We want a 400 W AC servo motor in the range, for builders of small handling machines and robots who put one on every axis. It's the motor alone, with an encoder inside and two flying leads, no brake and no gearhead. Count on 50,000 a year. We make small electric motors; our moulds can have one slide at most, and we have nobody to wind or lace coils by hand.

It runs on a 200 V amplifier: 1.3 N m at 3000 rpm all day in air of 40 °C, 3.8 N m in bursts, 5000 rpm at the top. These axes start and stop constantly, so keep the rotor's inertia under 0.45 kg cm² and the cogging under 5% of rated torque. Belts and pinions load the shaft with 245 N across, at the middle of its free length, and 98 N along it. IP65, plugs excepted. People will lift it by its leads, so each has to take a 50 N pull.

It has to drop into existing machines: flange 60 mm square, pilot 50 h7 and 3 mm high, four M4 screws on a 70 mm circle, plain shaft 14 h6 reaching 30 mm from the mounting face. The M4 screws go in from the motor's side with a straight key. Behind the mounting face there is 140 mm. On the lead side, keep the housing within 50 mm of the axis; the bend of a lead may stand out further. With leads it should weigh no more than 1.8 kg. The amplifier wants 2500 lines a turn on pairs A and B, an index on Z and the pole position on a fourth pair, from a 5 V supply. The plugs are the AMP Mini-Universal Mate-N-Lok, 4-way for power and 15-way for the encoder.

# The design

**Torque inside a 60 mm square**

400 W at 3000 rpm (314 rad/s) is 1.27 N m, so 1.3 N m is the continuous case. The flange is 60 mm, so I make the body a 59 mm cylinder and bore the frame to 55. That leaves a 2 mm wall.

Next comes the rotor's diameter. For a given torque, the stack's length falls with the diameter squared, while inertia per length rises with its fourth power. A 31 mm rotor with a 60 mm stack needs 1.3 / (2π × 0.0155² × 0.060) = 14 kPa of shear at its surface, which magnets on the surface can give. Its inertia is about 0.21 kg cm² for the core, 0.14 for the magnets, 0.04 for the balance rings and a little for the rest, 0.43 in all. A 35 mm rotor with a shorter stack would come to about 0.43 × (35/31)² = 0.55, over the limit, and would take room from the copper. I stay at 31 mm in a 32 mm bore.

Twelve teeth face eight poles. The magnets are N45SH loaves, 8 mm wide and 2.4 thick, crowned to R8.5 so that their field fades toward the edges. I expect 0.05 N m of cogging from peak to peak, to be tested. At 5000 rpm each 8.1 g magnet pulls outward with about 32 N, or 0.07 MPa on its bond. A wound aramid band 0.1 mm thick covers the crowns.

**Winding without hands**

A one-piece stator ring would have slots only 1.3 mm wide at the bore, and a needle has to work through that with 0.64 mm wire. So each tooth is a separate stack, wound from outside and then closed into a ring with its neighbours by tongue and groove. Laser seams between the teeth lie in reliefs 0.35 mm below the frame's bore, clear of the fit. The 0.5 mm sheets are stamped and interlock in the die.

Each tooth carries 41 turns, four teeth in series to a phase. 164 turns of about 148 mm in 0.6 mm copper make 1.5 ohm, 2.0 hot, so the loss is 3 × 2.55² × 2.0 = 39 W. I expect 0.51 N m per ampere: 1.3 N m at 2.55 A, and 3.8 at about 8 A as the teeth saturate. Back EMF at 5000 rpm is 0.51/√3 × 524 = 154 V hot, and I estimate 167 V cold, under the 200 V supply.

Polyester liners fold shut over each coil side and lap 1.9 mm into moulded end insulators. Pins in the rear insulators go straight into a ring-shaped board that joins the coils, so nobody routes wires between them.

**Housing, and a way for the key**

A cast frame with 1° of draft over 68.5 mm would lose 1.2 mm of its 2 mm wall, so the frame is extruded 6063, sawn and bored. In steel its 31 cm³ would weigh 0.16 kg more and carry heat worse. The brackets are die-cast A380, turned on their seats and faces.

The stator ring is 55.1 mm in the 55 mm bore. Heating the frame by 150 K opens it by 0.19 mm, enough for the tightest fit of 0.13. With both at 110 °C the aluminium has grown 0.054 mm more than the steel, so the loosest fit of 0.07 still grips by 0.016. A small land in the bore stops the stack.

Four M3 x 90 screws tie the brackets together. On the diagonals, at the same 30.2 mm from the axis, they would sit 4.8 mm from the M4 holes, and the 6.6 mm notches for their heads would break into those holes. I move them to 26.4 and 14.6 mm from the centre planes, inside four ribs. An M4 head of 7 mm then clears the ribs by more than 1 mm. The screws engage 6.2 mm in the rear bracket, and the cap's M2.5 screws enter the same ribs from behind.

**Shaft and bearings**

The bearings are 91 mm apart and the side load acts 26.5 mm ahead of the front one. That bearing carries 245 × 117.5 / 91 = 316 N, the rear one 71 N. A 6202 rated at about 7.7 kN gives (7700/316)³ million turns, some 80,000 h at 3000 rpm for the side load alone. Bending in the 15 mm journal is 6.5 N m over 331 mm³, 20 MPa, or some 60 at the sharp step beside it; plain C45 endures about 250.

Fixing the front bearing would put the frame's length tolerance and expansion into the encoder's gap. I fix the rear 6200 instead, with a screwed retainer on its outer ring and a circlip on its inner. At 98 N the circlip groove sees 98 / 6.2 = 16 MPa. The front bearing slides against a wave washer. The washer's push, which I estimate at 90 N, and the 98 N of thrust both reach the rear bearing: 0.56 × 71 + 1.6 × 188 = 341 N. A 6200 rated at about 5.1 kN then lasts some 18,000 h at 3000 rpm, if neither load ever lets up.

**2500 lines with no bearing of their own**

A magnet and Hall chip on the shaft's end is commonly off by 0.3°, which is two lines. I choose a glass disc with its tracks at 14.5 mm radius, where lines are 36 µm apart. The sensor sits 1.3 mm from the disc on a PPS base, and a collimated emitter shines from the other side. The hub is screwed on first. The disc, with 0.1 mm of play all round, is then trued on the turning shaft and bonded, so a hub that sits off centre doesn't matter. Slots let the live encoder turn 2.4° either way to match the back EMF.

**Leads and water**

The power lead leaves a hood parallel to the shaft, which keeps the hood low. The encoder lead leaves the cap squarely. A hexagonal ferrule crimped on each jacket bears on a plastic wall: 50 N on about 12 mm² is 4 MPa, and PBT-GF30 bears over 50 even at 100 °C. Cap and hood are PBT-GF30, each with one slide in its mould. O-rings seal the spigots, flat gaskets the covers, rubber rings the leads, and a 15 x 24 x 5 lip seal the shaft. The lip runs at up to 3.9 m/s and could wear a groove into plain C45 that lets water in, so its track is induction-hardened to at least 45 HRC and then ground.

**Building it**

Teeth are wound, closed into a ring and welded, and the hot frame drops on. The varnish is baked before the connection ring and its PVC lead go on. The rear bracket follows with its bearing, then the balanced rotor from the front, circlip, front bracket, tie screws and shaft seal. Encoder, cap, hood and plug housings come last. Taking off the cap opens the encoder for service.

**Against the brief**

- Continuous 1.3 N m: to be tested. In 40 °C air I estimate 80 °C at the housing on a machine face held at 55 °C. A bare 250 x 250 x 6 aluminium plate is what sets the stack's length. With 48 mm the copper would lose 51 W and, with some 15 W of other losses, bring the housing there to 112 °C, too hot for the leads, rated 105 °C. With 60 mm it loses 39 W, and the housing comes to about 40 + 72 × 54/66 = 99 °C, so near the leads' limit that it must be tested there. The phase cores end at coils that 2.0 ohm puts at about 110 °C, so before release the power lead needs cores rated above that. At about 0.006 kg cm² per mm, the inertia allows only some 3 mm more stack. The flange should stay below about 80 °C, and poorer mounts need derating. An 80 °C housing burns a hand, so the label carries the hot-surface sign and the manual calls for a guard wherever people can reach it.
- 3.8 N m, 5000 rpm and cogging (4% expected): to be tested.
- Inertia: met by calculation, 0.43 kg cm² against 0.45.
- Shaft loads: met in strength. No life is asked for, so the buyer must say whether the rear bearing's 18,000 h will do.
- Length: met, 135.5 mm of 140. Lead side: met, 43.1 mm of 50, though the encoder lead's bend needs more.
- Mass: about 1.6 kg of 1.8 (0.98 along the stack, 0.17 brackets, 0.2 shaft ends, balance rings and bearings, some 0.23 the rest), to be confirmed on the scale.
- Flange 60 mm with four holes on 70, pilot 50 h7 x 3, shaft 14 h6 x 30, key access and plugs: met. Encoder signals: all four pairs are there, fed from 5 V, to be tested on an amplifier.
- IP65: to be tested. Lead pull: the walls hold; the crimp's grip is to be tested.
- One slide per mould and no hand winding: met.

The weak spots are my own trades. Truing every disc under a microscope costs skilled time, and 50,000 a year is some 200 discs a working day: not shown until the truing is timed and its stations counted. Nothing in the winding reports its temperature, so the amplifier's overload trip has to protect it. That trip feels neither air nor mount: the buyer has yet to confirm its setting, or the winding needs a thermal switch.

design.py (build123d, millimetres) builds the pieces and their assembly, and ends with product, the parts list, where each made piece names the folder of its shop programs. Its other words: bodies: what moves as one, the first standing still; joins: how the copies of a body hold; joints: a tree, each at 0 in the pose drawn; flexible: thin and springy; cables: drawn only; order: each copy with the way it comes from, and how far; show: about six seconds of the product at work; stands: false if it is held, hung or bolted down; mounted: what a wall, door or bench holds; set: formed after fitting; part_of: the larger machine; in_place: wound, tied or threaded where it sits; carries: the load of its use; yearly: how many are made in a year; spec: the ratings, loads, sizes and flows of such a product; drives: what moves each axis; tools: tool points with their payload; tolerances: datums, sizes and fits that matter, by piece. Part 1 of 2:

FILE: design.py
"""AC servo motor, 400 W, 60 mm flange, with optical encoder and two flying leads.

Pieces on the motor's axis are drawn with z from the flange face to the rear and +x toward the leads.
"""
from math import atan, cos, degrees, radians, sin, sqrt, tan

from build123d import *


# Mounting face: 60 mm servo flange, pilot 50 h7, four M4 on a circle of 70
FLANGE, FLANGE_T, FLANGE_R = 60, 7, 4
BOLT_CIRCLE, BOLT_HOLE = 70, 4.5
PILOT_D, PILOT_H = 50, 3
SHAFT_D, SHAFT_OUT = 14, 30  # 14 h6, no key

# Body: a cylinder with four ribs over the tie screws
BODY_R = 29.5
RIB_OUT, RIB_IN, RIB_TOP, RIB_FOOT = 29.75, 10.5, 16.4, 46  # outer face, step, corner, angle where the slope starts
CAST_BLEND, FRAME_BLEND, SEAM = 20, 2, 0.25
Z_FRAME, Z_REAR, Z_GASKET, Z_CAP, Z_END = 20, 88.5, 108.2, 109, 135.5
FRONT_FLARE, REAR_FLARE = 0.25, 0.3  # the brackets' draft, from the frame outward
TIE_X, TIE_Y, TIE_HOLE, TIE_LENGTH, TIE_THREAD = 26.4, 14.6, 3.4, 90, 9.5
NOTCH_W, NOTCH_DEPTH = 6.6, 4.7
STOCK, LEAD_IN = 0.5, 0.4  # machining stock on castings; chamfer at each fit
SLIP, PRESS, BOND = 0.03, 0.03, 0.06  # on the diameter

# Spigots with their O-rings
STATOR_D, SHRINK_FIT = 55, 0.1  # the welded ring is gauged to 0.015 either way; the frame goes on at 170 C, and still grips with the winding at 130 C
LAND_D, LAND_W, LAND_RAMP = 54.2, 0.4, 0.6  # the shoulder in the frame that stops the stack
SPIGOT_L, SPIGOT_BORE = 3.5, 51.8
ORING_BORE, ORING_CORD = 53, 1
GROOVE_D, GROOVE_W, GROOVE_AT = 53.4, 1.3, 1

# Front bearing 6202, floating against a wave washer
FRONT_BEARING = (15, 35, 11)
Z_FRONT_FLOOR, Z_FRONT_BEARING = 4.5, 6
FRONT_BOSS_D, SHAFT_PASS, FRONT_RIBS = 40.4, 16, 6
SEAL_SEAT_D, SEAL_T, Z_SEAL_FLOOR, SEAL_BOSS_D = 24, 5, 2.2, 30  # shaft seal DIN 3760, 15 x 24 x 5
SEAL_TRACK = 14.9  # within the seal's 15 h11, and so much under the journal that the bearing passes without touching it; induction-hardened to 45 HRC at least
PILOT_WALL, Z_RELIEF = 2.5, 1.5
WAVE_OD, WAVE_ID, WAVE_T, WAVE_FREE = 34.4, 28, 0.4, 3

# Rear bearing 6200, fixed
REAR_BEARING = (10, 30, 9)
Z_REAR_BEARING, Z_WEB, Z_DECK = 98, 107, 110
REAR_BOSS_D, DECK_D, DECK_BORE = 36, 53.8, 24
RETAINER_T, RETAINER_OD, RETAINER_ID, RETAINER_R, LOBE_D = 3, 35, 25, 19, 8.6
RETAINER_NIP, SINK_D, RETAINER_THREAD, RETAINER_DRILL = 0.15, 6.8, 8, 9.5  # the bearing stands proud of its boss
RETAINER_ANGLES = (60, 180, 300)
EARTH_R, EARTH_ANGLE, Z_EARTH, LUG_T, LUG_REACH, LUG_BARREL = 21.3, 120, 99, 0.6, 8, 3
LOCK_OD, LOCK_ID, LOCK_T = 6, 3.2, 0.4  # DIN 6797
CLIP_D, CLIP_T, CLIP_GROOVE = 9.6, 1, 1.1  # DIN 471, 10 x 1

# Stator: twelve separate teeth
TEETH, BORE_D, STACK, LAMINATION = 12, 32, 60, 0.5
TOOTH_W, SHOE_X, YOKE_X, TIP_X, TIP_Y = 4.3, 17.2, 24.2, 16.4, 3.5
TONGUE_R, TONGUE_D, WELD_NOTCH = 26.1, 1.1, 1.2
RELIEF_D, RELIEF_DEPTH = 4, 0.35  # the beads between the teeth lie in it, below the fit
DIMPLE_D, DIMPLE_H, TOOTH_DIMPLES = 1.4, 0.25, (19, 22.4)  # half-sheared pegs, by which the sheets interlock
PEG_X, PEG_HOLE, PEG_D, PEG_H = 24.7, 1.2, 1.1, 3

# Insulation, class B: from the winding to iron or housing, 1.5 of air and 2 of creepage at least
LINER_T, LINER_LAP, REBATE = 0.25, 1.9, 2  # the liners lap into the end insulators
FLAP_LAP, FLAP_GAP = 1.6, 0.02
SADDLE_H, SADDLE_R, CHEEK_H, CHEEK_R, CHEEK_W, INNER_CHEEK_H, INNER_CHEEK_W = 2.8, 0.8, 6.4, 25.35, 11, 4.8, 7.8
TAPE_T = 0.1

# Winding and its connections
WIRE_D, WIRE_OD, LAYER = 0.6, 0.64, 0.55  # bare, over the enamel, and from one nested layer to the next
COIL_STEPS = ((17.6, 3), (19.1, 4), (20.7, 5))  # from this radius on, so many layers
TERMINAL_X, TERMINAL_Y, TERMINAL_W, TERMINAL_L = 16.7, 2.4, 0.5, 6.5
PIN_SEAT_D, PIN_SEAT_DEPTH = 0.62, 2.5  # round, for the square pins: only their corners cut in
RING_OD, RING_ID, BOARD_T = 50, 23, 1.6
PHASE_R, PHASE_ANGLES, PHASE_HOLE, TERMINAL_HOLE = 22.5, (-30, 0, 30), 1.2, 1

# Rotor: eight surface magnets
POLES, CORE_D, CORE_SEAT, COLLAR_D = 8, 26, 16, 20
MAGNET_T, MAGNET_W, CROWN_R, ROTOR_D = 2.4, 8, 8.5, 31  # width and crown keep the cogging to 0.05 N m from peak to peak, cold and hot
KEY_W, KEY_DEPTH, CORE_DIMPLES, CORE_DIMPLE_R = 3, 1.3, 4, 10.5
BALANCE_D, BALANCE_T, RECESS_D, RECESS_DEPTH = 29, 3.5, 23.2, 0.4
NECK_D, TAIL_D, Z_TAIL, Z_SHAFT_END, TAIL_THREAD, TAIL_DRILL = 14.5, 8, 109.2, 116, 7, 9
FRONT_JOURNAL, REAR_JOURNAL = FRONT_BEARING[0] + 0.005, REAR_BEARING[0] + 0.004  # the middle of ISO 286 k5

# Encoder
BASE_D, BASE_T, BASE_BORE, BASE_SCREW_R = 41, 2, 13, 23
POST_R, POST_D, POST_ANGLES, Z_POST = 22.3, 5, (135, 315), 119
HOLDER_OD, HOLDER_ID, Z_BOARD = 37, 34.6, 124
OPTIC_R, DISC_D, DISC_BORE, DISC_T = 14.5, 33, 10, 1
HUB_D, HUB_FLANGE_D, Z_HUB, Z_HUB_END, DISC_PLAY = 12, 18, 109.7, 119, 0.2
DETECTOR_T, DETECTOR_X, DETECTOR_W = 0.8, (-24, -17.8, -9.5), (13, 10)
# The sensor's cells are its own mask. Under 0.4 of glass they lie at the first self-image of the 36 um lines in 850 nm light,
# 1.56 from the disc; the emitter's spread of 0.4 degrees leaves two thirds of the contrast there, and the gap may be 0.3 off
SENSOR_H, OPTIC_GAP = 0.9, 1.3
CAN_D, CAN_H, CAN_FLANGE_D, CAN_FLANGE_T, LENS_D, LENS_H = 4.65, 4.3, 5.4, 0.3, 4, 1.2  # TO-46
HEADER_X, HEADER_PINS, HEADER_PITCH, HEADER_HOLE = -21.8, 9, 1.27, 0.65
PIN, STRIP_W, STRIP_H, RECEPTACLE_H, PIN_ENTRY, CONTACT_GRIP = 0.4, 2.1, 2.5, 4.3, 3, 0.04
BOARD_D, BOARD_FLAT, LED_PITCH, LED_HOLE, Z_LED = 50.4, 20.5, 2.54, 0.9, 123.9
WIRE_GAP_X, WIRE_GAP_W, DRIVER_GAP = 18, 17, 7  # notches in the board, for the lead's cores and over the base's screws
SOCKET_X, SOCKET_PINS, SOCKET_PITCH, SOCKET_L, SOCKET_H, SOCKET_W, GRIP_L = 12, 11, 1.25, 4.05, 4.25, 17, 2.2  # JST GH, with latch

# Cap, label and the encoder lead's clamp
CAP_WALL, CAP_EDGE, Z_CAP_SEAT, CAP_SCREW_HOLE, CAP_SEAT_D = 2.6, 1.2, 133.3, 3.3, 5.8
GASKET_T, CAP_STOPS, CAP_STOP_R, CAP_STOP_W = 1, 8, 25.6, 2.8  # ribs that stop on the deck when the gasket is down to 0.8
BEAD_R, BEAD_W, BEAD_H = 27.9, 0.8, 0.2  # on the rim: it still bites 0.15 into the thinnest gasket at the highest stop
GATE_W, GATE_L, GATE_H = 2.4, 3, 0.4  # the lug of the cap's gate, opposite the leads
CAP_PAD_X, CAP_PAD_W, Z_CAP_PAD = 31.5, 26.6, (110.2, 125.6)
Z_ENCODER_LEAD, CLAMP_Y, Z_CLAMP_SCREW, CLAMP_T = 117, 10, 122, 1.5
GLAND_T, GLAND_SEAT_D, NEST_X, NEST_RIB, NEST_REACH = 3.4, 11.2, 26.5, 1.9, 3.5
LABEL_ARC, LABEL_T, Z_LABEL = 60, 0.1, (109.8, 130.8)

# Hood of the power lead
PAD_X, HOOD_W, HOOD_TOP, Z_HOOD, HOOD_WALL, HOOD_EDGE = 30.3, 25, 42.5, (83.5, 106.5), 1.5, 5
POWER_X, HOOD_SCREW_Y, Z_HOOD_SCREW, HOOD_SEAT_X, HOOD_THREAD, HOOD_DRILL = 36.8, 8.5, 97.5, 36.5, 4.5, 5.2
POCKET_W, POCKET_L = 5.2, 6.6  # for the screws' heads
BROW_W, BROW_H, Z_BROW = 24, 0.6, (83.8, 93.5)  # the raised band over the lead's entry
HOOD_BOSS_L, HOOD_STOP_D, HOOD_BORE, CHANNEL_W = 9.4, 4.6, 8.8, 8.6
HOOD_GASKET_T, HOOD_GAP = 1.6, 1.2  # free, and with the hood on its stops
Z_LEAD_CLAMP, LEAD_CLAMP_W, LEAD_CLAMP_AF, JACKET_PAST = 90.3, 3.5, 8, 1.4  # hexagon crimp, and the jacket left behind it
CRIMP = 0.6  # the crimped bore is so much smaller than the lead
SLOT_W, SLOT_R, Z_SLOT, SLOT_DEPTH, SLEEVE_W, SLEEVE_L = 9, 3.5, (94, 104.5), 6.5, 7, 5.8  # way for the cores
LEAD_D, BUSH_D, BUSH_L, BUSH_FLANGE_D, BUSH_FLANGE_T, BUSH_SQUEEZE, BUSH_GRIP = 7, 9, 3.5, 10.4, 2.4, 0.4, 0.4
PLUG_PITCH, PLUG_L, LOOSE_CORES = 4.14, 23.6, 18  # AMP Mini-Universal Mate-N-Lok
CORE_WIRE, SIGNAL_WIRE = 1.5, 0.8
SIGNAL_WAYS = (13, 14, 1, 2, 3, 4, 5, 6, 11, 12, 15)

# Screws: thread and length. All that go into metal get threadlocker, but the earth screw, which has a toothed washer
CAP_SCREW, CLAMP_SCREW = (2.5, 30), (2.5, 6.5)
HOOD_SCREW, BASE_SCREW, BOARD_SCREW, HUB_SCREW, EARTH_SCREW, RETAINER_SCREW = (2.5, 10), (2.5, 6), (2.2, 13), (3, 8), (3, 6), (3, 10)
PAN_HEADS = {2.2: (4.2, 1.8), 2.5: (5, 2.1), 3: (5.6, 2.4)}

SHEETS = round(STACK / LAMINATION)
Z_STACK = (Z_FRAME + Z_REAR - STACK) / 2
Z_STACK_END = Z_STACK + STACK
Z_RING = Z_STACK_END + CHEEK_H
Z_FRONT_SHOULDER = Z_FRONT_BEARING + FRONT_BEARING[2]
Z_BASE_TOP = Z_DECK + BASE_T
Z_DISC = Z_BASE_TOP + DETECTOR_T + SENSOR_H + OPTIC_GAP
Z_JACKET = Z_LEAD_CLAMP + LEAD_CLAMP_W + JACKET_PAST
LEAD_CLAMP_X = NEST_X - 0.1 - LEAD_CLAMP_W
JACKET_X = LEAD_CLAMP_X - JACKET_PAST
GLAND_X = CAP_PAD_X + BUSH_SQUEEZE - GLAND_T
HOOD_X = PAD_X + HOOD_GAP
CROWN_X = CORE_D / 2 + MAGNET_T - CROWN_R
TERMINALS = [(TERMINAL_X, -TERMINAL_Y), (TERMINAL_X, TERMINAL_Y)]
TOOTH_ANGLES = [360 / TEETH * (k - 0.5) for k in range(TEETH)]
HEADER_Y = [(k - (HEADER_PINS - 1) / 2) * HEADER_PITCH for k in range(HEADER_PINS)]
UP = (Align.CENTER, Align.CENTER, Align.MIN)
CUT = Mode.SUBTRACT


def polar(r, angle):
    return r * cos(radians(angle)), r * sin(radians(angle))


def four(x, y):
    return [(sx * x, sy * y) for sx in (1, -1) for sy in (1, -1)]


TIES = four(TIE_X, TIE_Y)


def lean(height, angle):
    """How far a wall moves over that height at that draft."""
    return height * tan(radians(angle))


def near(items, points, reach=0.3):
    """The vertices that lie at these points of a sketch."""
    return [v for v in items if any(abs(v.X - x) < reach and abs(v.Y - y) < reach for x, y in points)]


def section(points, rounded=(), radius=1):
    """A half section (radius, z), to revolve about the axis."""
    with BuildSketch(Plane.XZ) as sketch:
        with BuildLine():
            Polyline(*points, close=True)
        make_face()
        if rounded:
            fillet(near(sketch.vertices(), [points[k] for k in rounded], 0.01), radius)
    return sketch.sketch


def side(x):
    """A plane square to the leads' way out; its sketch axes are the motor's y and z."""
    return Plane.YZ.offset(x)


def body_outline(z, grow=0, blend=CAST_BLEND):
    """The body's cross-section at z, larger all round by grow."""
    r, out, step, top = BODY_R + grow, RIB_OUT + grow, RIB_IN - grow, RIB_TOP + 0.6 * grow
    foot = polar(r, RIB_FOOT)
    with BuildSketch(Plane.XY.offset(z)) as sketch:
        Polygon((foot[0], step), (out, step), (out, top), foot, align=None)
        mirror(about=Plane.XZ)
        mirror(about=Plane.YZ)
        Circle(r)
        fillet(near(sketch.vertices(), four(*foot)), blend - grow)
        fillet(near(sketch.vertices(), four(out, top)), 2.2 + grow)
        fillet(near(sketch.vertices(), four(out, step)), 0.7 + grow)
        fillet(near(sketch.vertices(), four(sqrt(r**2 - step**2), step)), 0.9 - grow)
    return sketch.sketch


def flared(z_wide, z_narrow, flare, more=(0, 0)):
    """The body between two stations, wider by flare at the first; more runs it on past each."""
    way, length = (1 if z_narrow > z_wide else -1), abs(z_narrow - z_wide)
    wide = Plane((0, 0, z_wide - way * more[0]), z_dir=(0, 0, way))
    with BuildPart() as part:
        extrude(body_outline(wide.origin.Z, flare * (1 + more[0] / length)), length + sum(more), dir=wide.z_dir)
        draft([f for f in part.faces() if abs(f.normal_at().Z) < 0.5], wide, degrees(atan(flare / length)))
    return part.part


def spigot_cut(z, way):
    """What the lathe takes to leave the seat at z and a grooved spigot that points that way."""
    r, groove = (STATOR_D - SLIP) / 2, GROOVE_D / 2
    steps = [(r, 0), (r, GROOVE_AT), (groove, GROOVE_AT), (groove, GROOVE_AT + GROOVE_W), (r, GROOVE_AT + GROOVE_W), (r, SPIGOT_L - LEAD_IN),
             (r - LEAD_IN, SPIGOT_L), (SPIGOT_BORE / 2 - 1, SPIGOT_L), (SPIGOT_BORE / 2 - 1, SPIGOT_L + 1), (FLANGE, SPIGOT_L + 1), (FLANGE, 0)]
    return section([(x, z + way * h) for x, h in steps])


# Housing

def front_casting():
    """The front bracket as it leaves the die, which parts at the back of the flange."""
    pilot, seat, wall, boss = PILOT_D / 2, FRONT_BEARING[1] / 2, SPIGOT_BORE / 2, FRONT_BOSS_D / 2
    nose, top, floor, core = -PILOT_H - STOCK, Z_FRAME + SPIGOT_L + STOCK, Z_FRONT_FLOOR, BODY_R - 0.4
    with BuildPart() as part:
        with BuildSketch(Plane.XY.offset(FLANGE_T)):
            RectangleRounded(FLANGE, FLANGE, FLANGE_R)
        extrude(amount=-FLANGE_T - STOCK, taper=1)
        add(flared(FLANGE_T, Z_FRAME, FRONT_FLARE, (0, STOCK)))
        revolve(section([(0, nose), (pilot + 0.4, nose), (pilot + 0.6, -STOCK), (core, -STOCK), (core, Z_FRAME + STOCK), (STATOR_D / 2 + 0.6, Z_FRAME + STOCK),
                         (STATOR_D / 2 + 0.4, top), (0, top)], (2, 5), 0.7), Axis.Z)
        # room for the windings, bearing boss and its ribs
        revolve(section([(0, top), (wall, top), (wall - lean(top - floor, 2), floor), (boss + 0.5, floor), (boss, Z_FRONT_SHOULDER), (seat - 0.35, Z_FRONT_SHOULDER),
                         (seat - 0.75, floor + STOCK), (SHAFT_PASS / 2 - 0.4, floor + STOCK), (SHAFT_PASS / 2 - 0.6, Z_SEAL_FLOOR - STOCK), (0, Z_SEAL_FLOOR - STOCK)], (2, 3, 6)), Axis.Z, mode=CUT)
        with BuildSketch(Plane.XY.offset(floor - 0.5)):
            with PolarLocations((wall + boss) / 2, FRONT_RIBS, 180 / FRONT_RIBS):
                Rectangle(wall - boss + 2, 2.4)
        extrude(amount=9, taper=2)
        # seal seat and relief inside the pilot
        revolve(section([(0, nose), (SEAL_SEAT_D / 2 - 0.35, nose), (SEAL_SEAT_D / 2 - 0.65, Z_SEAL_FLOOR - STOCK), (0, Z_SEAL_FLOOR - STOCK)], (2,), 0.8), Axis.Z, mode=CUT)
        revolve(section([(SEAL_BOSS_D / 2, nose), (pilot - PILOT_WALL, nose), (pilot - PILOT_WALL - 0.3, Z_RELIEF), (SEAL_BOSS_D / 2 + 0.3, Z_RELIEF)], (2, 3)), Axis.Z, mode=CUT)
        # notches for the tie screws' heads
        with BuildSketch(Plane.XY.offset(NOTCH_DEPTH)):
            with Locations(four(TIE_X + FLANGE_R, TIE_Y)):
                SlotCenterToCenter(2 * FLANGE_R, NOTCH_W)
        extrude(amount=-NOTCH_DEPTH - STOCK, taper=-2.5, mode=CUT)
    return part.part


def make_front_bracket():
    pilot, seat, seal = PILOT_D / 2, FRONT_BEARING[1] / 2, SEAL_SEAT_D / 2
    with BuildPart() as part:
        add(front_casting())
        revolve(section([(0, -PILOT_H), (pilot - LEAD_IN, -PILOT_H), (pilot, LEAD_IN - PILOT_H), (pilot, 0), (FLANGE, 0), (FLANGE, -5), (0, -5)]), Axis.Z, mode=CUT)
        revolve(spigot_cut(Z_FRAME, 1), Axis.Z, mode=CUT)
        revolve(section([(0, -PILOT_H), (seal + LEAD_IN, -PILOT_H), (seal, LEAD_IN - PILOT_H), (seal, Z_SEAL_FLOOR), (SHAFT_PASS / 2, Z_SEAL_FLOOR),
                         (SHAFT_PASS / 2, Z_FRONT_FLOOR), (seat, Z_FRONT_FLOOR), (seat, Z_FRONT_SHOULDER - LEAD_IN), (seat + LEAD_IN, Z_FRONT_SHOULDER), (0, Z_FRONT_SHOULDER)]), Axis.Z, mode=CUT)  # 24 H8, 35 H6
        with PolarLocations(BOLT_CIRCLE / 2, 4, 45):
            Hole(BOLT_HOLE / 2)
        with Locations(TIES):
            Hole(TIE_HOLE / 2)
    return part.part


def frame_bore():
    """Radius and z from the rear end on: 55 JS7 for stack and spigots, and the land that the stack stops on."""
    bore, land = STATOR_D / 2, LAND_D / 2
    return [(bore, Z_REAR - LEAD_IN), (bore, Z_STACK), (land, Z_STACK), (land, Z_STACK - LAND_W), (bore, Z_STACK - LAND_W - LAND_RAMP), (bore, Z_FRAME + LEAD_IN)]


def make_frame():
    mouth = STATOR_D / 2 + LEAD_IN
    with BuildPart() as part:
        extrude(body_outline(Z_FRAME, blend=FRAME_BLEND), Z_REAR - Z_FRAME, dir=(0, 0, 1))
        chamfer(part.faces().filter_by(Axis.Z).edges(), SEAM)
        revolve(section([(0, Z_REAR), (mouth, Z_REAR), *frame_bore(), (mouth, Z_FRAME), (0, Z_FRAME)]), Axis.Z, mode=CUT)
        with Locations(TIES):
            Hole(TIE_HOLE / 2)
    return part.part


def rear_casting():
    """The rear bracket as it leaves the die, which parts at the gasket's face."""
    seat, wall, boss, deck = REAR_BEARING[1] / 2, SPIGOT_BORE / 2, REAR_BOSS_D / 2, DECK_D / 2
    nose, top, mouth, parting = Z_REAR - SPIGOT_L - STOCK, Z_DECK + STOCK, Z_REAR_BEARING - STOCK, Z_GASKET + STOCK
    with BuildPart() as part:
        add(flared(Z_GASKET, Z_REAR, REAR_FLARE, (STOCK, STOCK)))
        with BuildSketch(Plane.XY.offset(parting)):  # pad for the hood
            with Locations((PAD_X + 0.8 - 3, 0)):
                Rectangle(6, HOOD_W + 1)
        extrude(amount=Z_REAR - STOCK - parting, taper=1)
        revolve(section([(0, nose), (STATOR_D / 2 + 0.4, nose), (STATOR_D / 2 + 0.6, Z_REAR - STOCK), (BODY_R - 0.4, Z_REAR - STOCK), (BODY_R - 0.4, parting),
                         (deck + 0.6, parting), (deck + 0.4, top), (0, top)], (2, 5), 0.7), Axis.Z)
        # room for the connections, with the bearing boss
        revolve(section([(0, nose), (wall, nose), (wall - lean(Z_WEB - nose, 2), Z_WEB), (boss + 0.4, Z_WEB), (boss, mouth), (seat - 0.35, mouth),
                         (seat - 0.7, Z_WEB - STOCK), (DECK_BORE / 2 - 0.4, Z_WEB - STOCK), (DECK_BORE / 2 - 0.65, top), (0, top)], (2, 3, 6)), Axis.Z, mode=CUT)
        # columns for the retainer's screws, ribs, and posts for earth and encoder
        root = Plane.XY.offset(Z_WEB + 0.5)
        with BuildSketch(root):
            with Locations([polar(RETAINER_R, a) for a in RETAINER_ANGLES]):
                Circle(3.6)
        extrude(amount=mouth - Z_WEB - 0.5, taper=2)
        with BuildSketch(root):
            with Locations([Rot(Z=a) * Pos(23.8, 0) for a in RETAINER_ANGLES]):
                Rectangle(5, 2.4)
        extrude(amount=-7, taper=2)
        with BuildSketch(root):
            with Locations(Rot(Z=EARTH_ANGLE) * Pos(EARTH_R + 0.3, 0)):
                Rectangle(10, 6.4)
        extrude(amount=Z_EARTH - Z_WEB - 0.5, taper=2)
        with BuildSketch(root):
            with Locations((0, BASE_SCREW_R), (0, -BASE_SCREW_R)):
                Circle(3.1)
        extrude(amount=-2.5, taper=3)
    return part.part


def make_rear_bracket():
    seat, deck, mouth = REAR_BEARING[1] / 2, DECK_D / 2, Z_REAR_BEARING + RETAINER_NIP
    with BuildPart() as part:
        add(rear_casting())
        revolve(spigot_cut(Z_REAR, -1), Axis.Z, mode=CUT)
        revolve(section([(0, mouth - 1), (RETAINER_R + 4, mouth - 1), (RETAINER_R + 4, mouth), (seat + LEAD_IN, mouth), (seat, mouth + LEAD_IN), (seat, Z_WEB), (DECK_BORE / 2, Z_WEB),
                         (DECK_BORE / 2, Z_DECK - LEAD_IN), (DECK_BORE / 2 + LEAD_IN, Z_DECK), (deck - LEAD_IN, Z_DECK), (deck, Z_DECK - LEAD_IN), (deck, Z_GASKET),
                         (FLANGE, Z_GASKET), (FLANGE, Z_DECK + 1), (0, Z_DECK + 1)]), Axis.Z, mode=CUT)  # 30 H6
        with BuildSketch(side(PAD_X)):
            with Locations((0, (Z_REAR + Z_GASKET) / 2)):
                Rectangle(FLANGE, FLANGE)
        extrude(amount=2, mode=CUT)
        with BuildSketch(side(PAD_X)):
            with Locations((0, sum(Z_SLOT) / 2)):
                RectangleRounded(SLOT_W, Z_SLOT[1] - Z_SLOT[0], SLOT_R)
        extrude(amount=-SLOT_DEPTH, mode=CUT)
        with Locations([side(PAD_X) * Pos(s * HOOD_SCREW_Y, Z_HOOD_SCREW) for s in (1, -1)]):  # M2.5 for the hood, blind against water
            CounterBoreHole(2.05 / 2, 1.25, HOOD_THREAD, HOOD_DRILL)
        with Locations([Plane((x, y, Z_REAR), z_dir=(0, 0, -1)) for x, y in TIES]):  # M3 for the tie screws, and in line with it M2.5 for the cap
            CounterBoreHole(1.25, 1.5, TIE_THREAD, Z_GASKET - Z_REAR)
        with Locations([Plane((*polar(RETAINER_R, a), mouth), z_dir=(0, 0, -1)) for a in RETAINER_ANGLES]):  # M3 for the retainer
            CounterBoreHole(1.25, 1.5, RETAINER_THREAD, RETAINER_DRILL)
        with Locations((*polar(EARTH_R, EARTH_ANGLE), Z_DECK)):
            Hole(1.5, Z_DECK - Z_EARTH)
        with Locations((0, BASE_SCREW_R, Z_DECK), (0, -BASE_SCREW_R, Z_DECK)):
            Hole(1.25, Z_DECK - Z_WEB + 2)
    return part.part


def make_retainer():
    """Its countersunk screws go in from the open side of the bracket, and centre it."""
    lobes = [polar(RETAINER_R, a) for a in RETAINER_ANGLES]
    with BuildPart() as part:
        with BuildSketch() as plate:
            Circle(RETAINER_OD / 2)
            with Locations(lobes):
                Circle(LOBE_D / 2)
            fillet([v for v in plate.vertices() if abs(Vector(v).length - RETAINER_OD / 2) < 0.01 and abs(v.Y) > 0.01], 2)
            Circle(RETAINER_ID / 2, mode=CUT)
        extrude(amount=RETAINER_T)
        with Locations([Plane((x, y, 0), z_dir=(0, 0, -1)) for x, y in lobes]):
            CounterSinkHole(TIE_HOLE / 2, SINK_D / 2, RETAINER_T, 90)
    return part.part


# Stator, each tooth drawn along +x

def interlocks(places):
    """Half-sheared pegs that stand on a sheet, and the pits under them that take the pegs of the sheet before."""
    with BuildPart() as pegs:
        with Locations([(x, y, LAMINATION) for x, y in places]):
            Cylinder(DIMPLE_D / 2, DIMPLE_H, align=UP)
    return pegs.part, Pos(0, 0, -LAMINATION) * pegs.part


def make_stator_lamination():
    pegs, pits = interlocks([(x, 0) for x in TOOTH_DIMPLES])
    half = 180 / TEETH
    slot = [(TIP_X - 2, TIP_Y), (TIP_X, TIP_Y), (SHOE_X, TOOTH_W / 2), (YOKE_X, TOOTH_W / 2), (YOKE_X, 8), (TIP_X - 2, 8)]
    with BuildPart() as part:
        with BuildSketch() as tooth:
            Circle((STATOR_D + SHRINK_FIT) / 2)
            Circle(BORE_D / 2, mode=CUT)
            Polygon((0, 0), polar(STATOR_D, -half), polar(STATOR_D, half), align=None, mode=Mode.INTERSECT)
            Polygon(*slot, align=None, mode=CUT)
            Polygon(*[(x, -y) for x, y in reversed(slot)], align=None, mode=CUT)
            fillet(near(tooth.vertices(), four(YOKE_X, TOOTH_W / 2)), 2 * LINER_T)
            with Locations(polar(TONGUE_R, half)):
                Circle(TONGUE_D / 2)
            with Locations(polar(TONGUE_R, -half)):
                Circle((TONGUE_D + BOND) / 2, mode=CUT)
            with Locations((STATOR_D / 2, 0)):
                Circle(WELD_NOTCH / 2, mode=CUT)
            with Locations([polar((STATOR_D + RELIEF_D) / 2 - RELIEF_DEPTH, a) for a in (half, -half)]):
                Circle(RELIEF_D / 2, mode=CUT)
            with Locations((PEG_X, 0)):
                Circle(PEG_HOLE / 2, mode=CUT)
        extrude(amount=LAMINATION)
        add(pegs)
        add(pits, mode=CUT)
    return part.part


def liner_corners(depth=0):
    """The film's face, or a line so deep in it: from the tip of the short flap, round the coil's side, to the tip of the long one."""
    half, shoe, yoke, floor = 180 / TEETH, SHOE_X + depth, YOKE_X - depth, TOOTH_W / 2 + depth

    def flap(x, gap):
        return x, lean(x, half) - (gap + depth) / cos(radians(half))

    under = LINER_T + 2 * FLAP_GAP
    return [flap(SHOE_X + FLAP_LAP, under), flap(shoe, under), (shoe, floor), (yoke, floor), flap(yoke, FLAP_GAP), flap(SHOE_X, FLAP_GAP)]


def make_slot_liner():
    """It goes in as an open channel, and is folded shut over the wound coil, one flap over the other:
    no iron is bare in the slot, and two films lie between the phases."""
    outer, inner = liner_corners(), liner_corners(LINER_T)
    with BuildPart() as part:
        with BuildSketch() as wrap:
            Polygon(*outer, *reversed(inner), align=None)
            fillet(near(wrap.vertices(), outer[1:-1], 0.01), 2 * LINER_T)
            fillet(near(wrap.vertices(), inner[1:-1], 0.01), LINER_T)
        extrude(amount=STACK / 2 + LINER_LAP, both=True)
    return part.part


def make_end_insulator():
    inner, outer, width = SHOE_X + LINER_T, YOKE_X - LINER_T, TOOTH_W + 2 * LINER_T
    with BuildPart() as part:
        with Locations(((inner + outer) / 2, 0)):
            Box(outer - inner + 1, width, SADDLE_H, align=UP)
        fillet(part.edges().filter_by(Axis.X).group_by(Axis.Z)[-1], SADDLE_R)
        with BuildSketch(Plane.XY.offset(REBATE)) as outer_cheek:
            Circle(CHEEK_R)
            with Locations((outer + 2, 0)):
                Rectangle(4, CHEEK_W, mode=Mode.INTERSECT)
        extrude(amount=CHEEK_H - REBATE, taper=0.6)
        with BuildSketch(Plane.XY.offset(REBATE)) as inner_cheek:
            with Locations((inner - 2, 0)):
                Rectangle(4, INNER_CHEEK_W)
            Circle(BORE_D / 2 + 0.1, mode=CUT)
        extrude(amount=INNER_CHEEK_H - REBATE, taper=0.6)
        for cheek in (outer_cheek, inner_cheek):
            extrude(cheek.sketch, REBATE, dir=(0, 0, -1))
        with BuildSketch():  # rebates for the liners
            with Locations([((inner + outer) / 2, s * (TOOTH_W + CHEEK_W) / 2) for s in (1, -1)]):
                RectangleRounded(YOKE_X - SHOE_X, CHEEK_W, 2 * LINER_T)
        extrude(amount=REBATE, mode=CUT)
        with BuildSketch():  # room for the last sheet's interlocks
            with Locations((sum(TOOTH_DIMPLES) / 2, 0)):
                SlotCenterToCenter(TOOTH_DIMPLES[1] - TOOTH_DIMPLES[0], DIMPLE_D + 0.5)
        extrude(amount=3 * DIMPLE_H, taper=2, mode=CUT)
        with BuildSketch():  # peg into the stack
            with Locations((PEG_X, 0)):
                Circle(PEG_D / 2)
        extrude(amount=-2)
        with BuildSketch(Plane.XY.offset(CHEEK_H)):  # peg that takes the connection ring before the terminal pins do
            with Locations((PEG_X, 0)):
                Circle(PEG_D / 2)
        extrude(amount=PEG_H, taper=2)
        with Locations([(x, y, INNER_CHEEK_H) for x, y in TERMINALS]):
            Hole(PIN_SEAT_D / 2, PIN_SEAT_DEPTH)
    return part.part


def make_terminal_pin():
    with BuildPart() as part:
        Box(TERMINAL_W, TERMINAL_W, TERMINAL_L, align=UP)
        chamfer(part.faces().filter_by(Axis.Z).edges(), 0.15)
    return part.part


def make_coil():
    """41 turns in nested layers of 10, 9, 10, 7 and 5. Each end is wrapped twice round its terminal pin."""
    width, length, corner = TOOTH_W + 2 * LINER_T, STACK + 2 * SADDLE_H, SADDLE_R
    outer, wrap = YOKE_X - LINER_T - 0.05, STACK / 2 + INNER_CHEEK_H + 0.05
    with BuildPart() as part:
        for start, layers in COIL_STEPS:
            build = WIRE_OD + (layers - 1) * LAYER
            with BuildSketch(side(start)):
                RectangleRounded(width + 2 * build, length + 2 * build, corner + build)
                RectangleRounded(width, length, corner, mode=CUT)
            extrude(amount=outer - start)
        fillet([edge for end in (0, -1) for edge in part.faces().sort_by(Axis.X)[end].inner_wires()[0].edges()], WIRE_OD / 2)
        with BuildSketch(side(TERMINAL_X + TERMINAL_W)):
            with Locations([(y, wrap + 0.35) for _, y in TERMINALS]):
                Circle(WIRE_D / 2)
        extrude(amount=COIL_STEPS[-1][0] - TERMINAL_X)
        with BuildSketch(Plane.XY.offset(wrap)):
            with Locations(TERMINALS):
                RectangleRounded(TERMINAL_W + 2 * WIRE_OD, TERMINAL_W + 2 * WIRE_OD, WIRE_OD)
                Rectangle(TERMINAL_W + BOND, TERMINAL_W + BOND, mode=CUT)
        extrude(amount=2 * WIRE_OD)
    return part.part


def make_end_tape():
    """Round the cheeks of all twelve teeth: it shuts the gaps between them toward the bracket."""
    return tube(2 * (CHEEK_R + TAPE_T), 2 * CHEEK_R, CHEEK_H)


def coil_ends(angle):
    """Where the pins for the start and the finish of that tooth's coil stand."""
    return [tuple(Vector(pin).rotate(Axis.Z, angle))[:2] for pin in TERMINALS]


def make_connection_ring():
    with BuildPart() as part:
        with BuildSketch():
            Circle(RING_OD / 2)
            Circle(RING_ID / 2, mode=CUT)
            with Locations([end for a in TOOTH_ANGLES for end in coil_ends(a)]):
                Circle(TERMINAL_HOLE / 2, mode=CUT)
            with PolarLocations(PEG_X + 1, TEETH, TOOTH_ANGLES[0]):  # notches for the insulators' pegs
                SlotCenterToCenter(2, PEG_D + 0.2, mode=CUT)
            with Locations([polar(PHASE_R, a) for a in PHASE_ANGLES]):
                Circle(PHASE_HOLE / 2, mode=CUT)
        extrude(amount=BOARD_T)
    return part.part


# Rotor

def shaft_steps():
    """Diameter, start and end of each step, from the tip to the tail."""
    track, journal, collar, neck = 0.5 - PILOT_H, Z_FRONT_BEARING - 1, Z_STACK - BALANCE_T, Z_STACK_END + BALANCE_T + 1
    return [(SHAFT_D, -SHAFT_OUT, track), (SEAL_TRACK, track, journal), (FRONT_JOURNAL, journal, Z_FRONT_SHOULDER), (COLLAR_D, Z_FRONT_SHOULDER, collar),
            (CORE_SEAT + PRESS, collar, neck), (NECK_D, neck, Z_REAR_BEARING), (REAR_JOURNAL, Z_REAR_BEARING, Z_TAIL), (TAIL_D - SLIP, Z_TAIL, Z_SHAFT_END)]


def shaft_profile():
    """The shaft's outline (radius, z), with a lead-in on each step."""
    points = []
    for d, start, end in shaft_steps():
        r = d / 2
        if start > Z_FRONT_SHOULDER:
            points.append((r, start))
        elif points and points[-1][0] > r - LEAD_IN:
            points.append((r, start + LEAD_IN))
        else:
            points += [(r - LEAD_IN, start), (r, start + LEAD_IN)]
        points += [(r, end - LEAD_IN), (r - LEAD_IN, end)] if end > Z_FRONT_SHOULDER else [(r, end)]
    return points


def make_shaft():
    with BuildPart() as part:
        revolve(section([(0, -SHAFT_OUT), *shaft_profile(), (0, Z_SHAFT_END)]), Axis.Z)
        with Locations((0, 0, Z_WEB)):  # circlip groove
            Cylinder(NECK_D, CLIP_GROOVE, align=UP, mode=CUT)
            Cylinder(CLIP_D / 2, CLIP_GROOVE, align=UP)
        with BuildSketch(side(CORE_SEAT / 2 - KEY_DEPTH)):  # keyway, open to the rear
            with Locations((0, (Z_STACK + Z_REAR_BEARING) / 2)):
                SlotCenterToCenter(Z_REAR_BEARING - Z_STACK, KEY_W, rotation=90)
        extrude(amount=KEY_DEPTH + 1, mode=CUT)
        end = Z_SHAFT_END  # M3 for the hub
        revolve(section([(0, end), (1.9, end), (1.5, end - 0.4), (1.5, end - TAIL_THREAD), (1.25, end - TAIL_THREAD), (1.25, end - TAIL_DRILL), (0, end - TAIL_DRILL - 0.75)]), Axis.Z, mode=CUT)
    return part.part


def core_dimples():
    return [polar(CORE_DIMPLE_R, 360 / CORE_DIMPLES * (k + 0.5)) for k in range(CORE_DIMPLES)]


def make_rotor_lamination():
    pegs, pits = interlocks(core_dimples())
    with BuildPart() as part:
        with BuildSketch():
            Circle(CORE_D / 2)
            with PolarLocations(CORE_D / 2, POLES, 180 / POLES):  # nibs that space the magnets
                RectangleRounded(1.4, 1.9, 0.3)
            Circle((CORE_SEAT + PRESS + BOND) / 2, mode=CUT)
            with Locations((CORE_SEAT / 2, 0)):  # key
                RectangleRounded(2 * KEY_DEPTH - 0.3, KEY_W - BOND, 0.15)
        extrude(amount=LAMINATION)
        add(pegs)
        add(pits, mode=CUT)
    return part.part


def make_magnet():
    """A loaf: its crown falls away from the teeth toward both edges."""
    with BuildPart() as part:
        with BuildSketch():
            with Locations((CROWN_X, 0)):
                Circle(CROWN_R)
            with Locations((CORE_D / 2, 0)):
                Rectangle(CORE_D / 2, MAGNET_W, mode=Mode.INTERSECT)
            Circle((CORE_D + BOND) / 2, mode=CUT)
        extrude(amount=STACK)
    return part.part


def tube(outside, bore, length):
    with BuildPart() as part:
        Cylinder(outside / 2, length, align=UP)
        Hole(bore / 2)
    return part.part


def make_magnet_band():
    """It lies on the crowns and runs straight between them."""
    with BuildSketch() as inside:
        RegularPolygon(CROWN_X, POLES)
        offset(amount=CROWN_R)
    with BuildPart() as part:
        with BuildSketch():
            RegularPolygon(CROWN_X, POLES)
            offset(amount=ROTOR_D / 2 - CROWN_X)
            add(inside.sketch, mode=CUT)
        extrude(amount=STACK)
    return part.part


def make_balance_ring():
    """Bore 16 H6; it goes on hot, and is drilled to balance the rotor. The recess faces the core and clears its interlocks."""
    with BuildPart() as part:
        add(tube(BALANCE_D, CORE_SEAT, BALANCE_T))
        with Locations((0, 0, BALANCE_T)):
            Hole(RECESS_D / 2, RECESS_DEPTH)
        chamfer(part.edges().filter_by(GeomType.CIRCLE).filter_by(lambda e: abs(e.radius - RECESS_D / 2) > 0.1), LEAD_IN)
    return part.part


# Encoder, with its optics on the -x side

def make_encoder_base():
    with BuildPart() as part:
        with BuildSketch():
            Circle(BASE_D / 2)
            with Locations((0, BASE_SCREW_R - 1), (0, 1 - BASE_SCREW_R)):
                RectangleRounded(9, 7.6, 3)
            with Locations([Rot(Z=a) * Pos(POST_R - 2, 0) for a in POST_ANGLES]):
                SlotCenterToCenter(4, POST_D + 0.6)
            with Locations((0, BASE_SCREW_R), (0, -BASE_SCREW_R)):  # slots, to turn the live encoder 2.4 degrees either way
                SlotCenterToCenter(1.6, 2.8, mode=CUT)
            Circle(BASE_BORE / 2, mode=CUT)
        extrude(amount=BASE_T)
        pilot = DECK_BORE / 2 - 0.1
        revolve(section([(pilot - 1.5, 0), (pilot - 1.4, -1.5), (pilot - LEAD_IN, -1.5), (pilot, LEAD_IN - 1.5), (pilot, 0)]), Axis.Z)
        posts = [polar(POST_R, a) for a in POST_ANGLES]
        with BuildSketch(Plane.XY.offset(BASE_T)):
            with Locations(posts):
                Circle(POST_D / 2)
        extrude(amount=Z_POST - Z_BASE_TOP, taper=1)
        with Locations([(*p, Z_POST - Z_DECK) for p in posts]):
            Hole(0.9, Z_POST - Z_BASE_TOP + 0.5)
        with BuildSketch(Plane.XY.offset(BASE_T)):  # fences that locate the detector board
            with Locations([(DETECTOR_X[2] - 2.5, s * (DETECTOR_W[1] / 2 + 0.85)) for s in (1, -1)]):
                Rectangle(4, 1.5)
            with Locations((DETECTOR_X[2] + 0.85, 0)):
                Rectangle(1.5, 5)
        extrude(amount=DETECTOR_T, taper=3)
        with BuildSketch(Plane.XY.offset(BASE_T)):  # rim that centres the holder, open for the detector board
            Circle(HOLDER_ID / 2 - 0.1)
            Circle(HOLDER_ID / 2 - 1.3, mode=CUT)
            with Locations((-HOLDER_ID / 2, 0)):
                Rectangle(12, 20, mode=CUT)
        extrude(amount=1.2, taper=5)
    return part.part


def detector_outline():
    (tail, step, tip), (wide, narrow) = DETECTOR_X, DETECTOR_W
    half = [(tip, narrow / 2), (step + 1.5, narrow / 2), (step, wide / 2), (tail, wide / 2)]
    return half + [(x, -y) for x, y in reversed(half)]


def make_detector_board():
    with BuildPart() as part:
        with BuildSketch():
            Polygon(*detector_outline(), align=None)
            with Locations([(HEADER_X, y) for y in HEADER_Y]):
                Circle(HEADER_HOLE / 2, mode=CUT)
        extrude(amount=DETECTOR_T)
    return part.part


def make_disc_hub():
    """It is drawn against the shaft's end before it gets its disc. The boss leaves the disc room to be nudged true to the bearings' axis."""
    body, flange, boss, bore = HUB_D / 2, HUB_FLANGE_D / 2, (DISC_BORE - DISC_PLAY) / 2, TAIL_D / 2
    with BuildPart() as part:
        revolve(section([(bore + LEAD_IN, Z_HUB), (body, Z_HUB), (body, Z_DISC - 1.5), (flange, Z_DISC - 1.5), (flange, Z_DISC), (boss, Z_DISC), (boss, Z_HUB_END - LEAD_IN),
                         (boss - LEAD_IN, Z_HUB_END), (TIE_HOLE / 2, Z_HUB_END), (TIE_HOLE / 2, Z_SHAFT_END), (bore, Z_SHAFT_END), (bore, Z_HUB + LEAD_IN)]), Axis.Z)  # 8 H7
    return part.part


def make_code_disc():
    return tube(DISC_D, DISC_BORE, DISC_T)


def make_emitter_holder():
    """A dust ring round the disc, with a bracket that holds the emitter over the tracks."""
    top, outer, inner, height = Plane.XY.offset(Z_BOARD), HOLDER_OD / 2, HOLDER_ID / 2, Z_BOARD - Z_BASE_TOP
    posts, foot = [polar(POST_R, a) for a in POST_ANGLES], Z_BASE_TOP + 0.3  # it stands on the posts alone
    with BuildPart() as part:
        revolve(section([(inner, foot), (outer - lean(height, 0.8), foot), (outer, Z_BOARD), (inner - lean(height, 0.8), Z_BOARD)]), Axis.Z)
        with BuildSketch(top):
            with Locations([Rot(Z=a) * Pos(POST_R - 1.2, 0) for a in POST_ANGLES]):
                RectangleRounded(POST_D + 2.4, POST_D, 1.5)
        extrude(amount=Z_POST - Z_BOARD, taper=1)
        with BuildSketch(top):
            with Locations((0.6 - OPTIC_R, 0)):
                RectangleRounded(8, 9, 1)
        extrude(amount=-1.8)
        with BuildSketch(top):
            with Locations((-OPTIC_R, 0)):
                Circle(CAN_D / 2 + 1.3)
        extrude(amount=-6, taper=1)
        with Locations((-OPTIC_R, 0, Z_BOARD)):
            CounterBoreHole(CAN_D / 2 + 0.03, CAN_FLANGE_D / 2 + 0.1, Z_BOARD - Z_LED + CAN_FLANGE_T, 6)
        with Locations([(*p, Z_BOARD) for p in posts]):
            Hole(1.2, Z_BOARD - Z_POST)
        with Locations((-inner, 0, Z_BASE_TOP)):  # gate for the detector board
            Box(6, DETECTOR_W[0] + 0.6, DETECTOR_T + SENSOR_H + 0.4, align=UP, mode=CUT)
    return part.part


def make_encoder_board():
    with BuildPart() as part:
        with BuildSketch():
            Circle(BOARD_D / 2)
            with Locations((BOARD_FLAT + 5, 0)):  # flat, clear of the lead clamp's nest
                Rectangle(10, BOARD_D, mode=CUT)
            with Locations((WIRE_GAP_X + 5, 0)):
                RectangleRounded(10, WIRE_GAP_W, 1, mode=CUT)
            with PolarLocations(BASE_SCREW_R + 2, 2, 90):
                SlotCenterToCenter(4, DRIVER_GAP, mode=CUT)
            with Locations([polar(POST_R, a) for a in POST_ANGLES]):
                Circle(1.2, mode=CUT)
            with Locations([(HEADER_X, y) for y in HEADER_Y]):
                Circle(HEADER_HOLE / 2, mode=CUT)
            with Locations((-OPTIC_R, LED_PITCH / 2), (-OPTIC_R, -LED_PITCH / 2)):
                Circle(LED_HOLE / 2, mode=CUT)
        extrude(amount=BOARD_T)
    return part.part


# Covers

def cap_room():
    """The inside of the cap, less the lead clamp's nest: a flat wall that takes the pull, and two ribs that take the twist."""
    mouth, roof = DECK_D / 2 + 0.1, Z_END - CAP_WALL
    depth = roof - Z_ENCODER_LEAD
    wall, flank = NEST_X - lean(depth, 0.55), LEAD_CLAMP_AF / 2 + 0.13 - lean(depth, 0.55)
    with BuildPart() as part:
        revolve(section([(0, Z_CAP), (mouth + LEAD_IN, Z_CAP), (mouth, Z_CAP + LEAD_IN), (mouth - lean(roof - Z_CAP, 0.7), roof), (0, roof)], (3,)), Axis.Z)
        with BuildSketch(Plane.XY.offset(roof)):
            with Locations((wall, 0)):
                Rectangle(2 * NEST_REACH, 2 * (flank + NEST_RIB))
            with Locations((wall - NEST_REACH, 0)):
                Rectangle(2 * NEST_REACH, 2 * flank, mode=CUT)
        extrude(amount=-depth - LEAD_CLAMP_AF / 2 - 1, taper=0.55, mode=CUT)
    return part.part


def cap_pad():
    """The pad under the clamp plate, with draft for the slide that forms it."""
    with BuildPart() as part:
        with BuildSketch(side(CAP_PAD_X)):
            with Locations((0, sum(Z_CAP_PAD) / 2)):
                RectangleRounded(CAP_PAD_W, Z_CAP_PAD[1] - Z_CAP_PAD[0], 1.5)
        extrude(amount=-7, taper=-2)
    return part.part


def make_cap():
    with BuildPart() as part:
        add(flared(Z_CAP, Z_END, REAR_FLARE))
        add(cap_pad())
        with BuildSketch(side(-BODY_R - REAR_FLARE - GATE_H)):
            with Locations((0, Z_CAP)):
                SlotOverall(2 * GATE_L, GATE_W, rotation=90)
                Rectangle(GATE_W, GATE_L, align=(Align.CENTER, Align.MAX), mode=CUT)
        extrude(amount=1)
        revolve(section([(BEAD_R - BEAD_W / 2, Z_CAP), (BEAD_R - BEAD_W / 4, Z_CAP - BEAD_H), (BEAD_R + BEAD_W / 4, Z_CAP - BEAD_H), (BEAD_R + BEAD_W / 2, Z_CAP)]), Axis.Z)
        edge = BODY_R - CAP_EDGE  # bevelled rear edge, which runs on over the ribs' corners
        revolve(section([(edge - 1, Z_END), (edge + 0.3, Z_END), (edge + 8, Z_END - 4), (FLANGE, Z_END - 4), (FLANGE, Z_END + 1), (edge - 1, Z_END + 1)], (1,), 3), Axis.Z, mode=CUT)
        with BuildSketch(Plane.XY.offset(Z_CAP_SEAT)):
            with Locations(four(TIE_X + 2, TIE_Y)):
                SlotCenterToCenter(4, CAP_SEAT_D)
        extrude(amount=Z_END - Z_CAP_SEAT, taper=-3, mode=CUT)
        add(cap_room(), mode=CUT)
        with BuildSketch(Plane.XY.offset(Z_END - CAP_WALL)):
            with PolarLocations(CAP_STOP_R + 1, CAP_STOPS, 180 / CAP_STOPS):
                Rectangle(2, CAP_STOP_W)
        extrude(amount=Z_DECK - Z_END + CAP_WALL, taper=0.55)
        with BuildSketch(Plane.XY.offset(Z_CAP)):
            with Locations(TIES):
                Circle(CAP_SCREW_HOLE / 2)
        extrude(amount=Z_CAP_SEAT - Z_CAP, taper=0.6, mode=CUT)
        # seat of the gland ring, pilots for the clamp's screws and two pockets
        with Locations(side(CAP_PAD_X)):
            with Locations((0, Z_ENCODER_LEAD)):
                CounterBoreHole(LEAD_D / 2 + 0.2, GLAND_SEAT_D / 2, CAP_PAD_X - GLAND_X, 7)
            with Locations((CLAMP_Y, Z_CLAMP_SCREW), (-CLAMP_Y, Z_CLAMP_SCREW)):
                Hole(0.4 * CLAMP_SCREW[0], CLAMP_SCREW[1] - CLAMP_T + 0.6)
        with BuildSketch(side(CAP_PAD_X)):
            with Locations([(s * (CLAMP_Y - 0.3), Z_ENCODER_LEAD - 1.6) for s in (1, -1)]):
                RectangleRounded(3.8, 7, 1)
        extrude(amount=-4, taper=2, mode=CUT)
    return part.part


def make_cap_gasket():
    with BuildPart() as part:
        with BuildSketch():
            add(body_outline(0, REAR_FLARE + 0.1))
            Circle(DECK_D / 2, mode=CUT)
            with Locations(TIES):
                Circle(1.5, mode=CUT)
        extrude(amount=GASKET_T)
    return part.part


def make_label():
    """Silver film, curved to the cap, printed with the ratings and the hot-surface sign."""
    r = BODY_R + REAR_FLARE / 2
    with BuildPart() as part:
        with BuildSketch():
            Circle(r + LABEL_T)
            Circle(r, mode=CUT)
            Polygon((0, 0), polar(FLANGE, 90 - LABEL_ARC / 2), polar(FLANGE, 90 + LABEL_ARC / 2), align=None, mode=Mode.INTERSECT)
        extrude(amount=(Z_LABEL[1] - Z_LABEL[0]) / 2, both=True)
    return part.part

def make_clamp_plate():
    """Drawn flat: x is the motor's y, y runs from the lead's hole to the rear."""
    with BuildPart() as part:
        with BuildSketch():
            with Locations((0, sum(Z_CAP_PAD) / 2 - Z_ENCODER_LEAD)):
                RectangleRounded(CAP_PAD_W, Z_CAP_PAD[1] - Z_CAP_PAD[0], 1.5)
            Circle(LEAD_D / 2 + 0.5, mode=CUT)
            with Locations([(s * CLAMP_Y, Z_CLAMP_SCREW - Z_ENCODER_LEAD) for s in (1, -1)]):
                Circle(1.45, mode=CUT)
        extrude(amount=CLAMP_T)
    return part.part


def hood_block(foot, top, width, front, rear):
    """Drafted, with round shoulders and ends."""
    with BuildPart() as part:
        with BuildSketch(side(foot)):
            with Locations((0, (front + rear) / 2)):
                Rectangle(width, rear - front)
        extrude(amount=top - foot, taper=2)
        fillet(part.faces().sort_by(Axis.X)[-1].edges().filter_by(Axis.Z), HOOD_EDGE)
        for end in (0, -1):
            fillet(part.faces().sort_by(Axis.Z)[end].edges().filter_by(lambda e: e.center().X > foot + 0.1), 1.5)
    return part.part


def hood_skin():
    with BuildPart() as part:
        add(hood_block(HOOD_X, HOOD_TOP, HOOD_W, *Z_HOOD))
        add(hood_block(HOOD_X + 1, HOOD_TOP + BROW_H, BROW_W, *Z_BROW))
    return part.part


def hood_room():
    """A channel whose walls key the lead clamp, a chamber behind the screws, and two pockets each side."""
    nose, start, end = Z_HOOD[0] + HOOD_WALL + 0.4, Z_REAR + HOOD_WALL, Z_HOOD[1] - HOOD_WALL - 0.4
    width, roof, behind = HOOD_W - 2 * HOOD_WALL - 2, HOOD_TOP - HOOD_WALL, Z_HOOD_SCREW + HOOD_BOSS_L / 2
    with BuildPart() as part:
        with BuildSketch(side(HOOD_X)):
            for across, a in ((CHANNEL_W, start), (width, behind)):
                with Locations((0, (a + end) / 2)):
                    Rectangle(across, end - a)
            for a, b in ((nose, Z_REAR), (start, Z_HOOD_SCREW - HOOD_BOSS_L / 2)):
                with Locations([(s * (width / 2 - 2), (a + b) / 2) for s in (1, -1)]):
                    Rectangle(4, b - a)
        extrude(amount=HOOD_TOP - HOOD_X, taper=1.5)
        with BuildSketch(Plane.XY.offset(Z_HOOD[0])):  # the roof, with a groove for the clamp's corner
            with Locations((HOOD_X, 0)):
                RectangleRounded(2 * (roof - HOOD_X), width + 1.6, HOOD_EDGE - HOOD_WALL)
            Polygon((roof, -1.3), (roof + 0.4, -0.6), (roof + 0.4, 0.6), (roof, 1.3), align=None)
        extrude(amount=Z_HOOD[1] - Z_HOOD[0], mode=Mode.INTERSECT)
    return part.part


def hood_screw_holes():
    screws, length = [(s * HOOD_SCREW_Y, Z_HOOD_SCREW) for s in (1, -1)], HOOD_SEAT_X - PAD_X
    with BuildPart() as part:
        with Locations([side(PAD_X) * Pos(*screw) for screw in screws]):
            Cone(1.35, 1.35 + lean(length, 1), length, align=UP)
        with BuildSketch(side(HOOD_SEAT_X)):
            with Locations(screws):
                RectangleRounded(POCKET_W, POCKET_L, 1)
        extrude(amount=HOOD_TOP - HOOD_SEAT_X + 1, taper=-1)
    return part.part


def hood_stops():
    """They pass through the gasket and stop on the pad when it is squeezed by a quarter."""
    with BuildPart() as part:
        with Locations([side(PAD_X) * Pos(s * HOOD_SCREW_Y, Z_HOOD_SCREW) for s in (1, -1)]):
            Cylinder(HOOD_STOP_D / 2, HOOD_X - PAD_X, align=UP)
    return part.part


def hood_bore():
    """The seat of the bush, and the jacket's way behind it."""
    front, seat, jacket = Z_HOOD[0], HOOD_BORE / 2, LEAD_D / 2 + 0.2
    with BuildPart() as part:
        revolve(section([(0, front - 1), (seat, front - 1), (seat, front + BUSH_L + 0.5), (jacket, front + BUSH_L + 0.5), (jacket, Z_LEAD_CLAMP + 0.5), (0, Z_LEAD_CLAMP + 0.5)]), Axis.Z)
    return Pos(POWER_X, 0, 0) * part.part


def make_hood():
    with BuildPart() as part:
        add([hood_skin(), hood_stops()])
        add([hood_room(), hood_screw_holes(), hood_bore()], mode=CUT)
    return part.part


def make_hood_gasket():
    """A flat seal with a grommet that lines the slot. x is the motor's y, y the motor's z."""
    middle, length = (0, sum(Z_SLOT) / 2), Z_SLOT[1] - Z_SLOT[0]
    wall = (SLOT_W - SLEEVE_W) / 2
    with BuildPart() as part:
        with BuildSketch():
            with Locations((0, (Z_REAR + Z_HOOD[1]) / 2)):
                RectangleRounded(HOOD_W, Z_HOOD[1] - Z_REAR, 1)
            with Locations([(s * HOOD_SCREW_Y, Z_HOOD_SCREW) for s in (1, -1)]):
                Circle(HOOD_STOP_D / 2 + 0.3, mode=CUT)
        extrude(amount=HOOD_GASKET_T)
        with BuildSketch():
            with Locations(middle):
                RectangleRounded(SLOT_W, length, SLOT_R)
        extrude(amount=-SLEEVE_L)
        with BuildSketch():
            with Locations(middle):
                RectangleRounded(SLEEVE_W, length - 2 * wall, SLOT_R - wall)
        extrude(amount=SLEEVE_L, both=True, mode=CUT)
    return part.part


def make_cable_bush():
    """Its bore is smaller than the lead. The flange stands on z = 0, the sleeve points to -z."""
    bore, sleeve, flange = (LEAD_D - BUSH_GRIP) / 2, BUSH_D / 2, BUSH_FLANGE_D / 2
    with BuildPart() as part:
        revolve(section([(bore, -BUSH_L), (sleeve - 0.3, -BUSH_L), (sleeve, 0.6 - BUSH_L), (sleeve, 0), (flange, 0), (flange, BUSH_FLANGE_T), (bore, BUSH_FLANGE_T)], (5,), 0.5), Axis.Z)
    return part.part


def make_gland_ring():
    """The clamp plate squeezes it in its seat, onto the encoder lead."""
    return tube(BUSH_FLANGE_D, LEAD_D - BUSH_GRIP, GLAND_T)


# Bought parts; the bearings' balls, cages and seals are part of the outer ring

def race(bore, outside, width, play=0):
    """Where a ball bearing's inner ring, with its raceway, meets the rest."""
    r, groove = bore / 2 + 0.16 * (outside - bore) + play, 0.04 * (outside - bore)
    return [(r, 0), (r, 0.3 * width + play), (r - groove, 0.4 * width + play), (r - groove, 0.6 * width - play), (r, 0.7 * width - play), (r, width)]


def bearing_inner(bore, outside, width):
    with BuildPart() as part:
        revolve(section([(bore / 2, width), (bore / 2, 0), *race(bore, outside, width)]), Axis.Z)
    return part.part


def bearing_outer(bore, outside, width):
    r = outside / 2
    with BuildPart() as part:
        revolve(section([(r - 0.3, width), (r, width - 0.3), (r, 0.3), (r - 0.3, 0), *race(bore, outside, width, 0.02)]), Axis.Z)
    return part.part


def make_wave_washer():
    """Three waves, WAVE_FREE high when free; drawn 0.1 into the floor and the bearing that it presses."""
    swing = (Z_FRONT_BEARING - Z_FRONT_FLOOR - WAVE_T) / 2 + 0.1
    rims = [Edge.make_spline([(*polar(d / 2, a), swing * cos(radians(3 * a))) for a in range(0, 360, 10)], periodic=True) for d in (WAVE_ID, WAVE_OD)]
    with BuildPart() as part:
        add(Solid.extrude(Face.make_surface_from_curves(*rims), (0, 0, WAVE_T)))
    return part.part


def make_circlip():
    with BuildPart() as part:
        with BuildSketch():
            with Locations((-0.35, 0)):
                Circle(CLIP_D / 2 + 1.45)
            with Locations((CLIP_D / 2 + 1.3, 0)):
                RectangleRounded(3.6, 6.4, 1.2)
            Circle(CLIP_D / 2, mode=CUT)
            with Locations((CLIP_D / 2 + 1.3, 0)):
                Rectangle(5, 1, mode=CUT)
                with GridLocations(0, 3.6, 1, 2):
                    Circle(0.7, mode=CUT)
        extrude(amount=CLIP_T)
    return part.part


def make_shaft_seal():
    """The lip is drawn 0.1 into the shaft, and faces the outside."""
    r, lip = SEAL_SEAT_D / 2 + 0.1, SEAL_TRACK / 2 - 0.1
    with BuildPart() as part:
        revolve(section([(lip + 0.6, 0), (r - 0.3, 0), (r, 0.3), (r, SEAL_T), (r - 1.2, SEAL_T), (r - 1.2, 1.3), (lip + 1.6, 1.3), (lip + 1.6, SEAL_T - 0.8),
                         (lip + 0.6, SEAL_T - 0.8), (lip, SEAL_T - 1.6), (lip, SEAL_T - 2.2), (lip + 0.6, 1.3)]), Axis.Z)
    return part.part


def make_oring():
    """Stretched into its groove; drawn 0.1 into the groove's floor and the frame's bore."""
    with BuildPart() as part:
        Torus((GROOVE_D + STATOR_D) / 4, ORING_CORD / 2)
    return part.part


def cap_screw(length):
    """ISO 4762, M3."""
    with BuildPart() as part:
        revolve(section([(0, -length), (1.15, -length), (1.5, 0.35 - length), (1.5, 0), (2.75, 0), (2.75, 2.7), (2.5, 3), (0, 3)]), Axis.Z)
        with BuildSketch(Plane.XY.offset(3)):
            RegularPolygon(1.25, 6, major_radius=False)
        extrude(amount=-1.65, mode=CUT)
    return part.part


def countersunk_screw(length):
    """ISO 10642, M3."""
    with BuildPart() as part:
        revolve(section([(0, -length), (1.2, -length), (1.5, 0.3 - length), (1.5, -1.86), (3.36, 0), (0, 0)]), Axis.Z)
        with BuildSketch():
            RegularPolygon(1, 6, major_radius=False)
        extrude(amount=-1.3, mode=CUT)
    return part.part


def pan_screw(d, length, point=False):
    """ISO 7045, or with a point a tapping screw."""
    head, height = PAN_HEADS[d]
    tip, run = (0.1 * d, 0.8 * d) if point else (0.38 * d, 0.12 * d)
    with BuildPart() as part:
        revolve(section([(0, -length), (tip, -length), (d / 2, run - length), (d / 2, 0), (head / 2, 0), (head / 2, height), (0, height)], (5,), 0.55 * height), Axis.Z)
        with BuildSketch(Plane.XY.offset(height)):
            Rectangle(0.52 * head, 0.13 * head)
            Rectangle(0.13 * head, 0.52 * head)
        extrude(amount=-0.55 * height, mode=CUT)
    return part.part
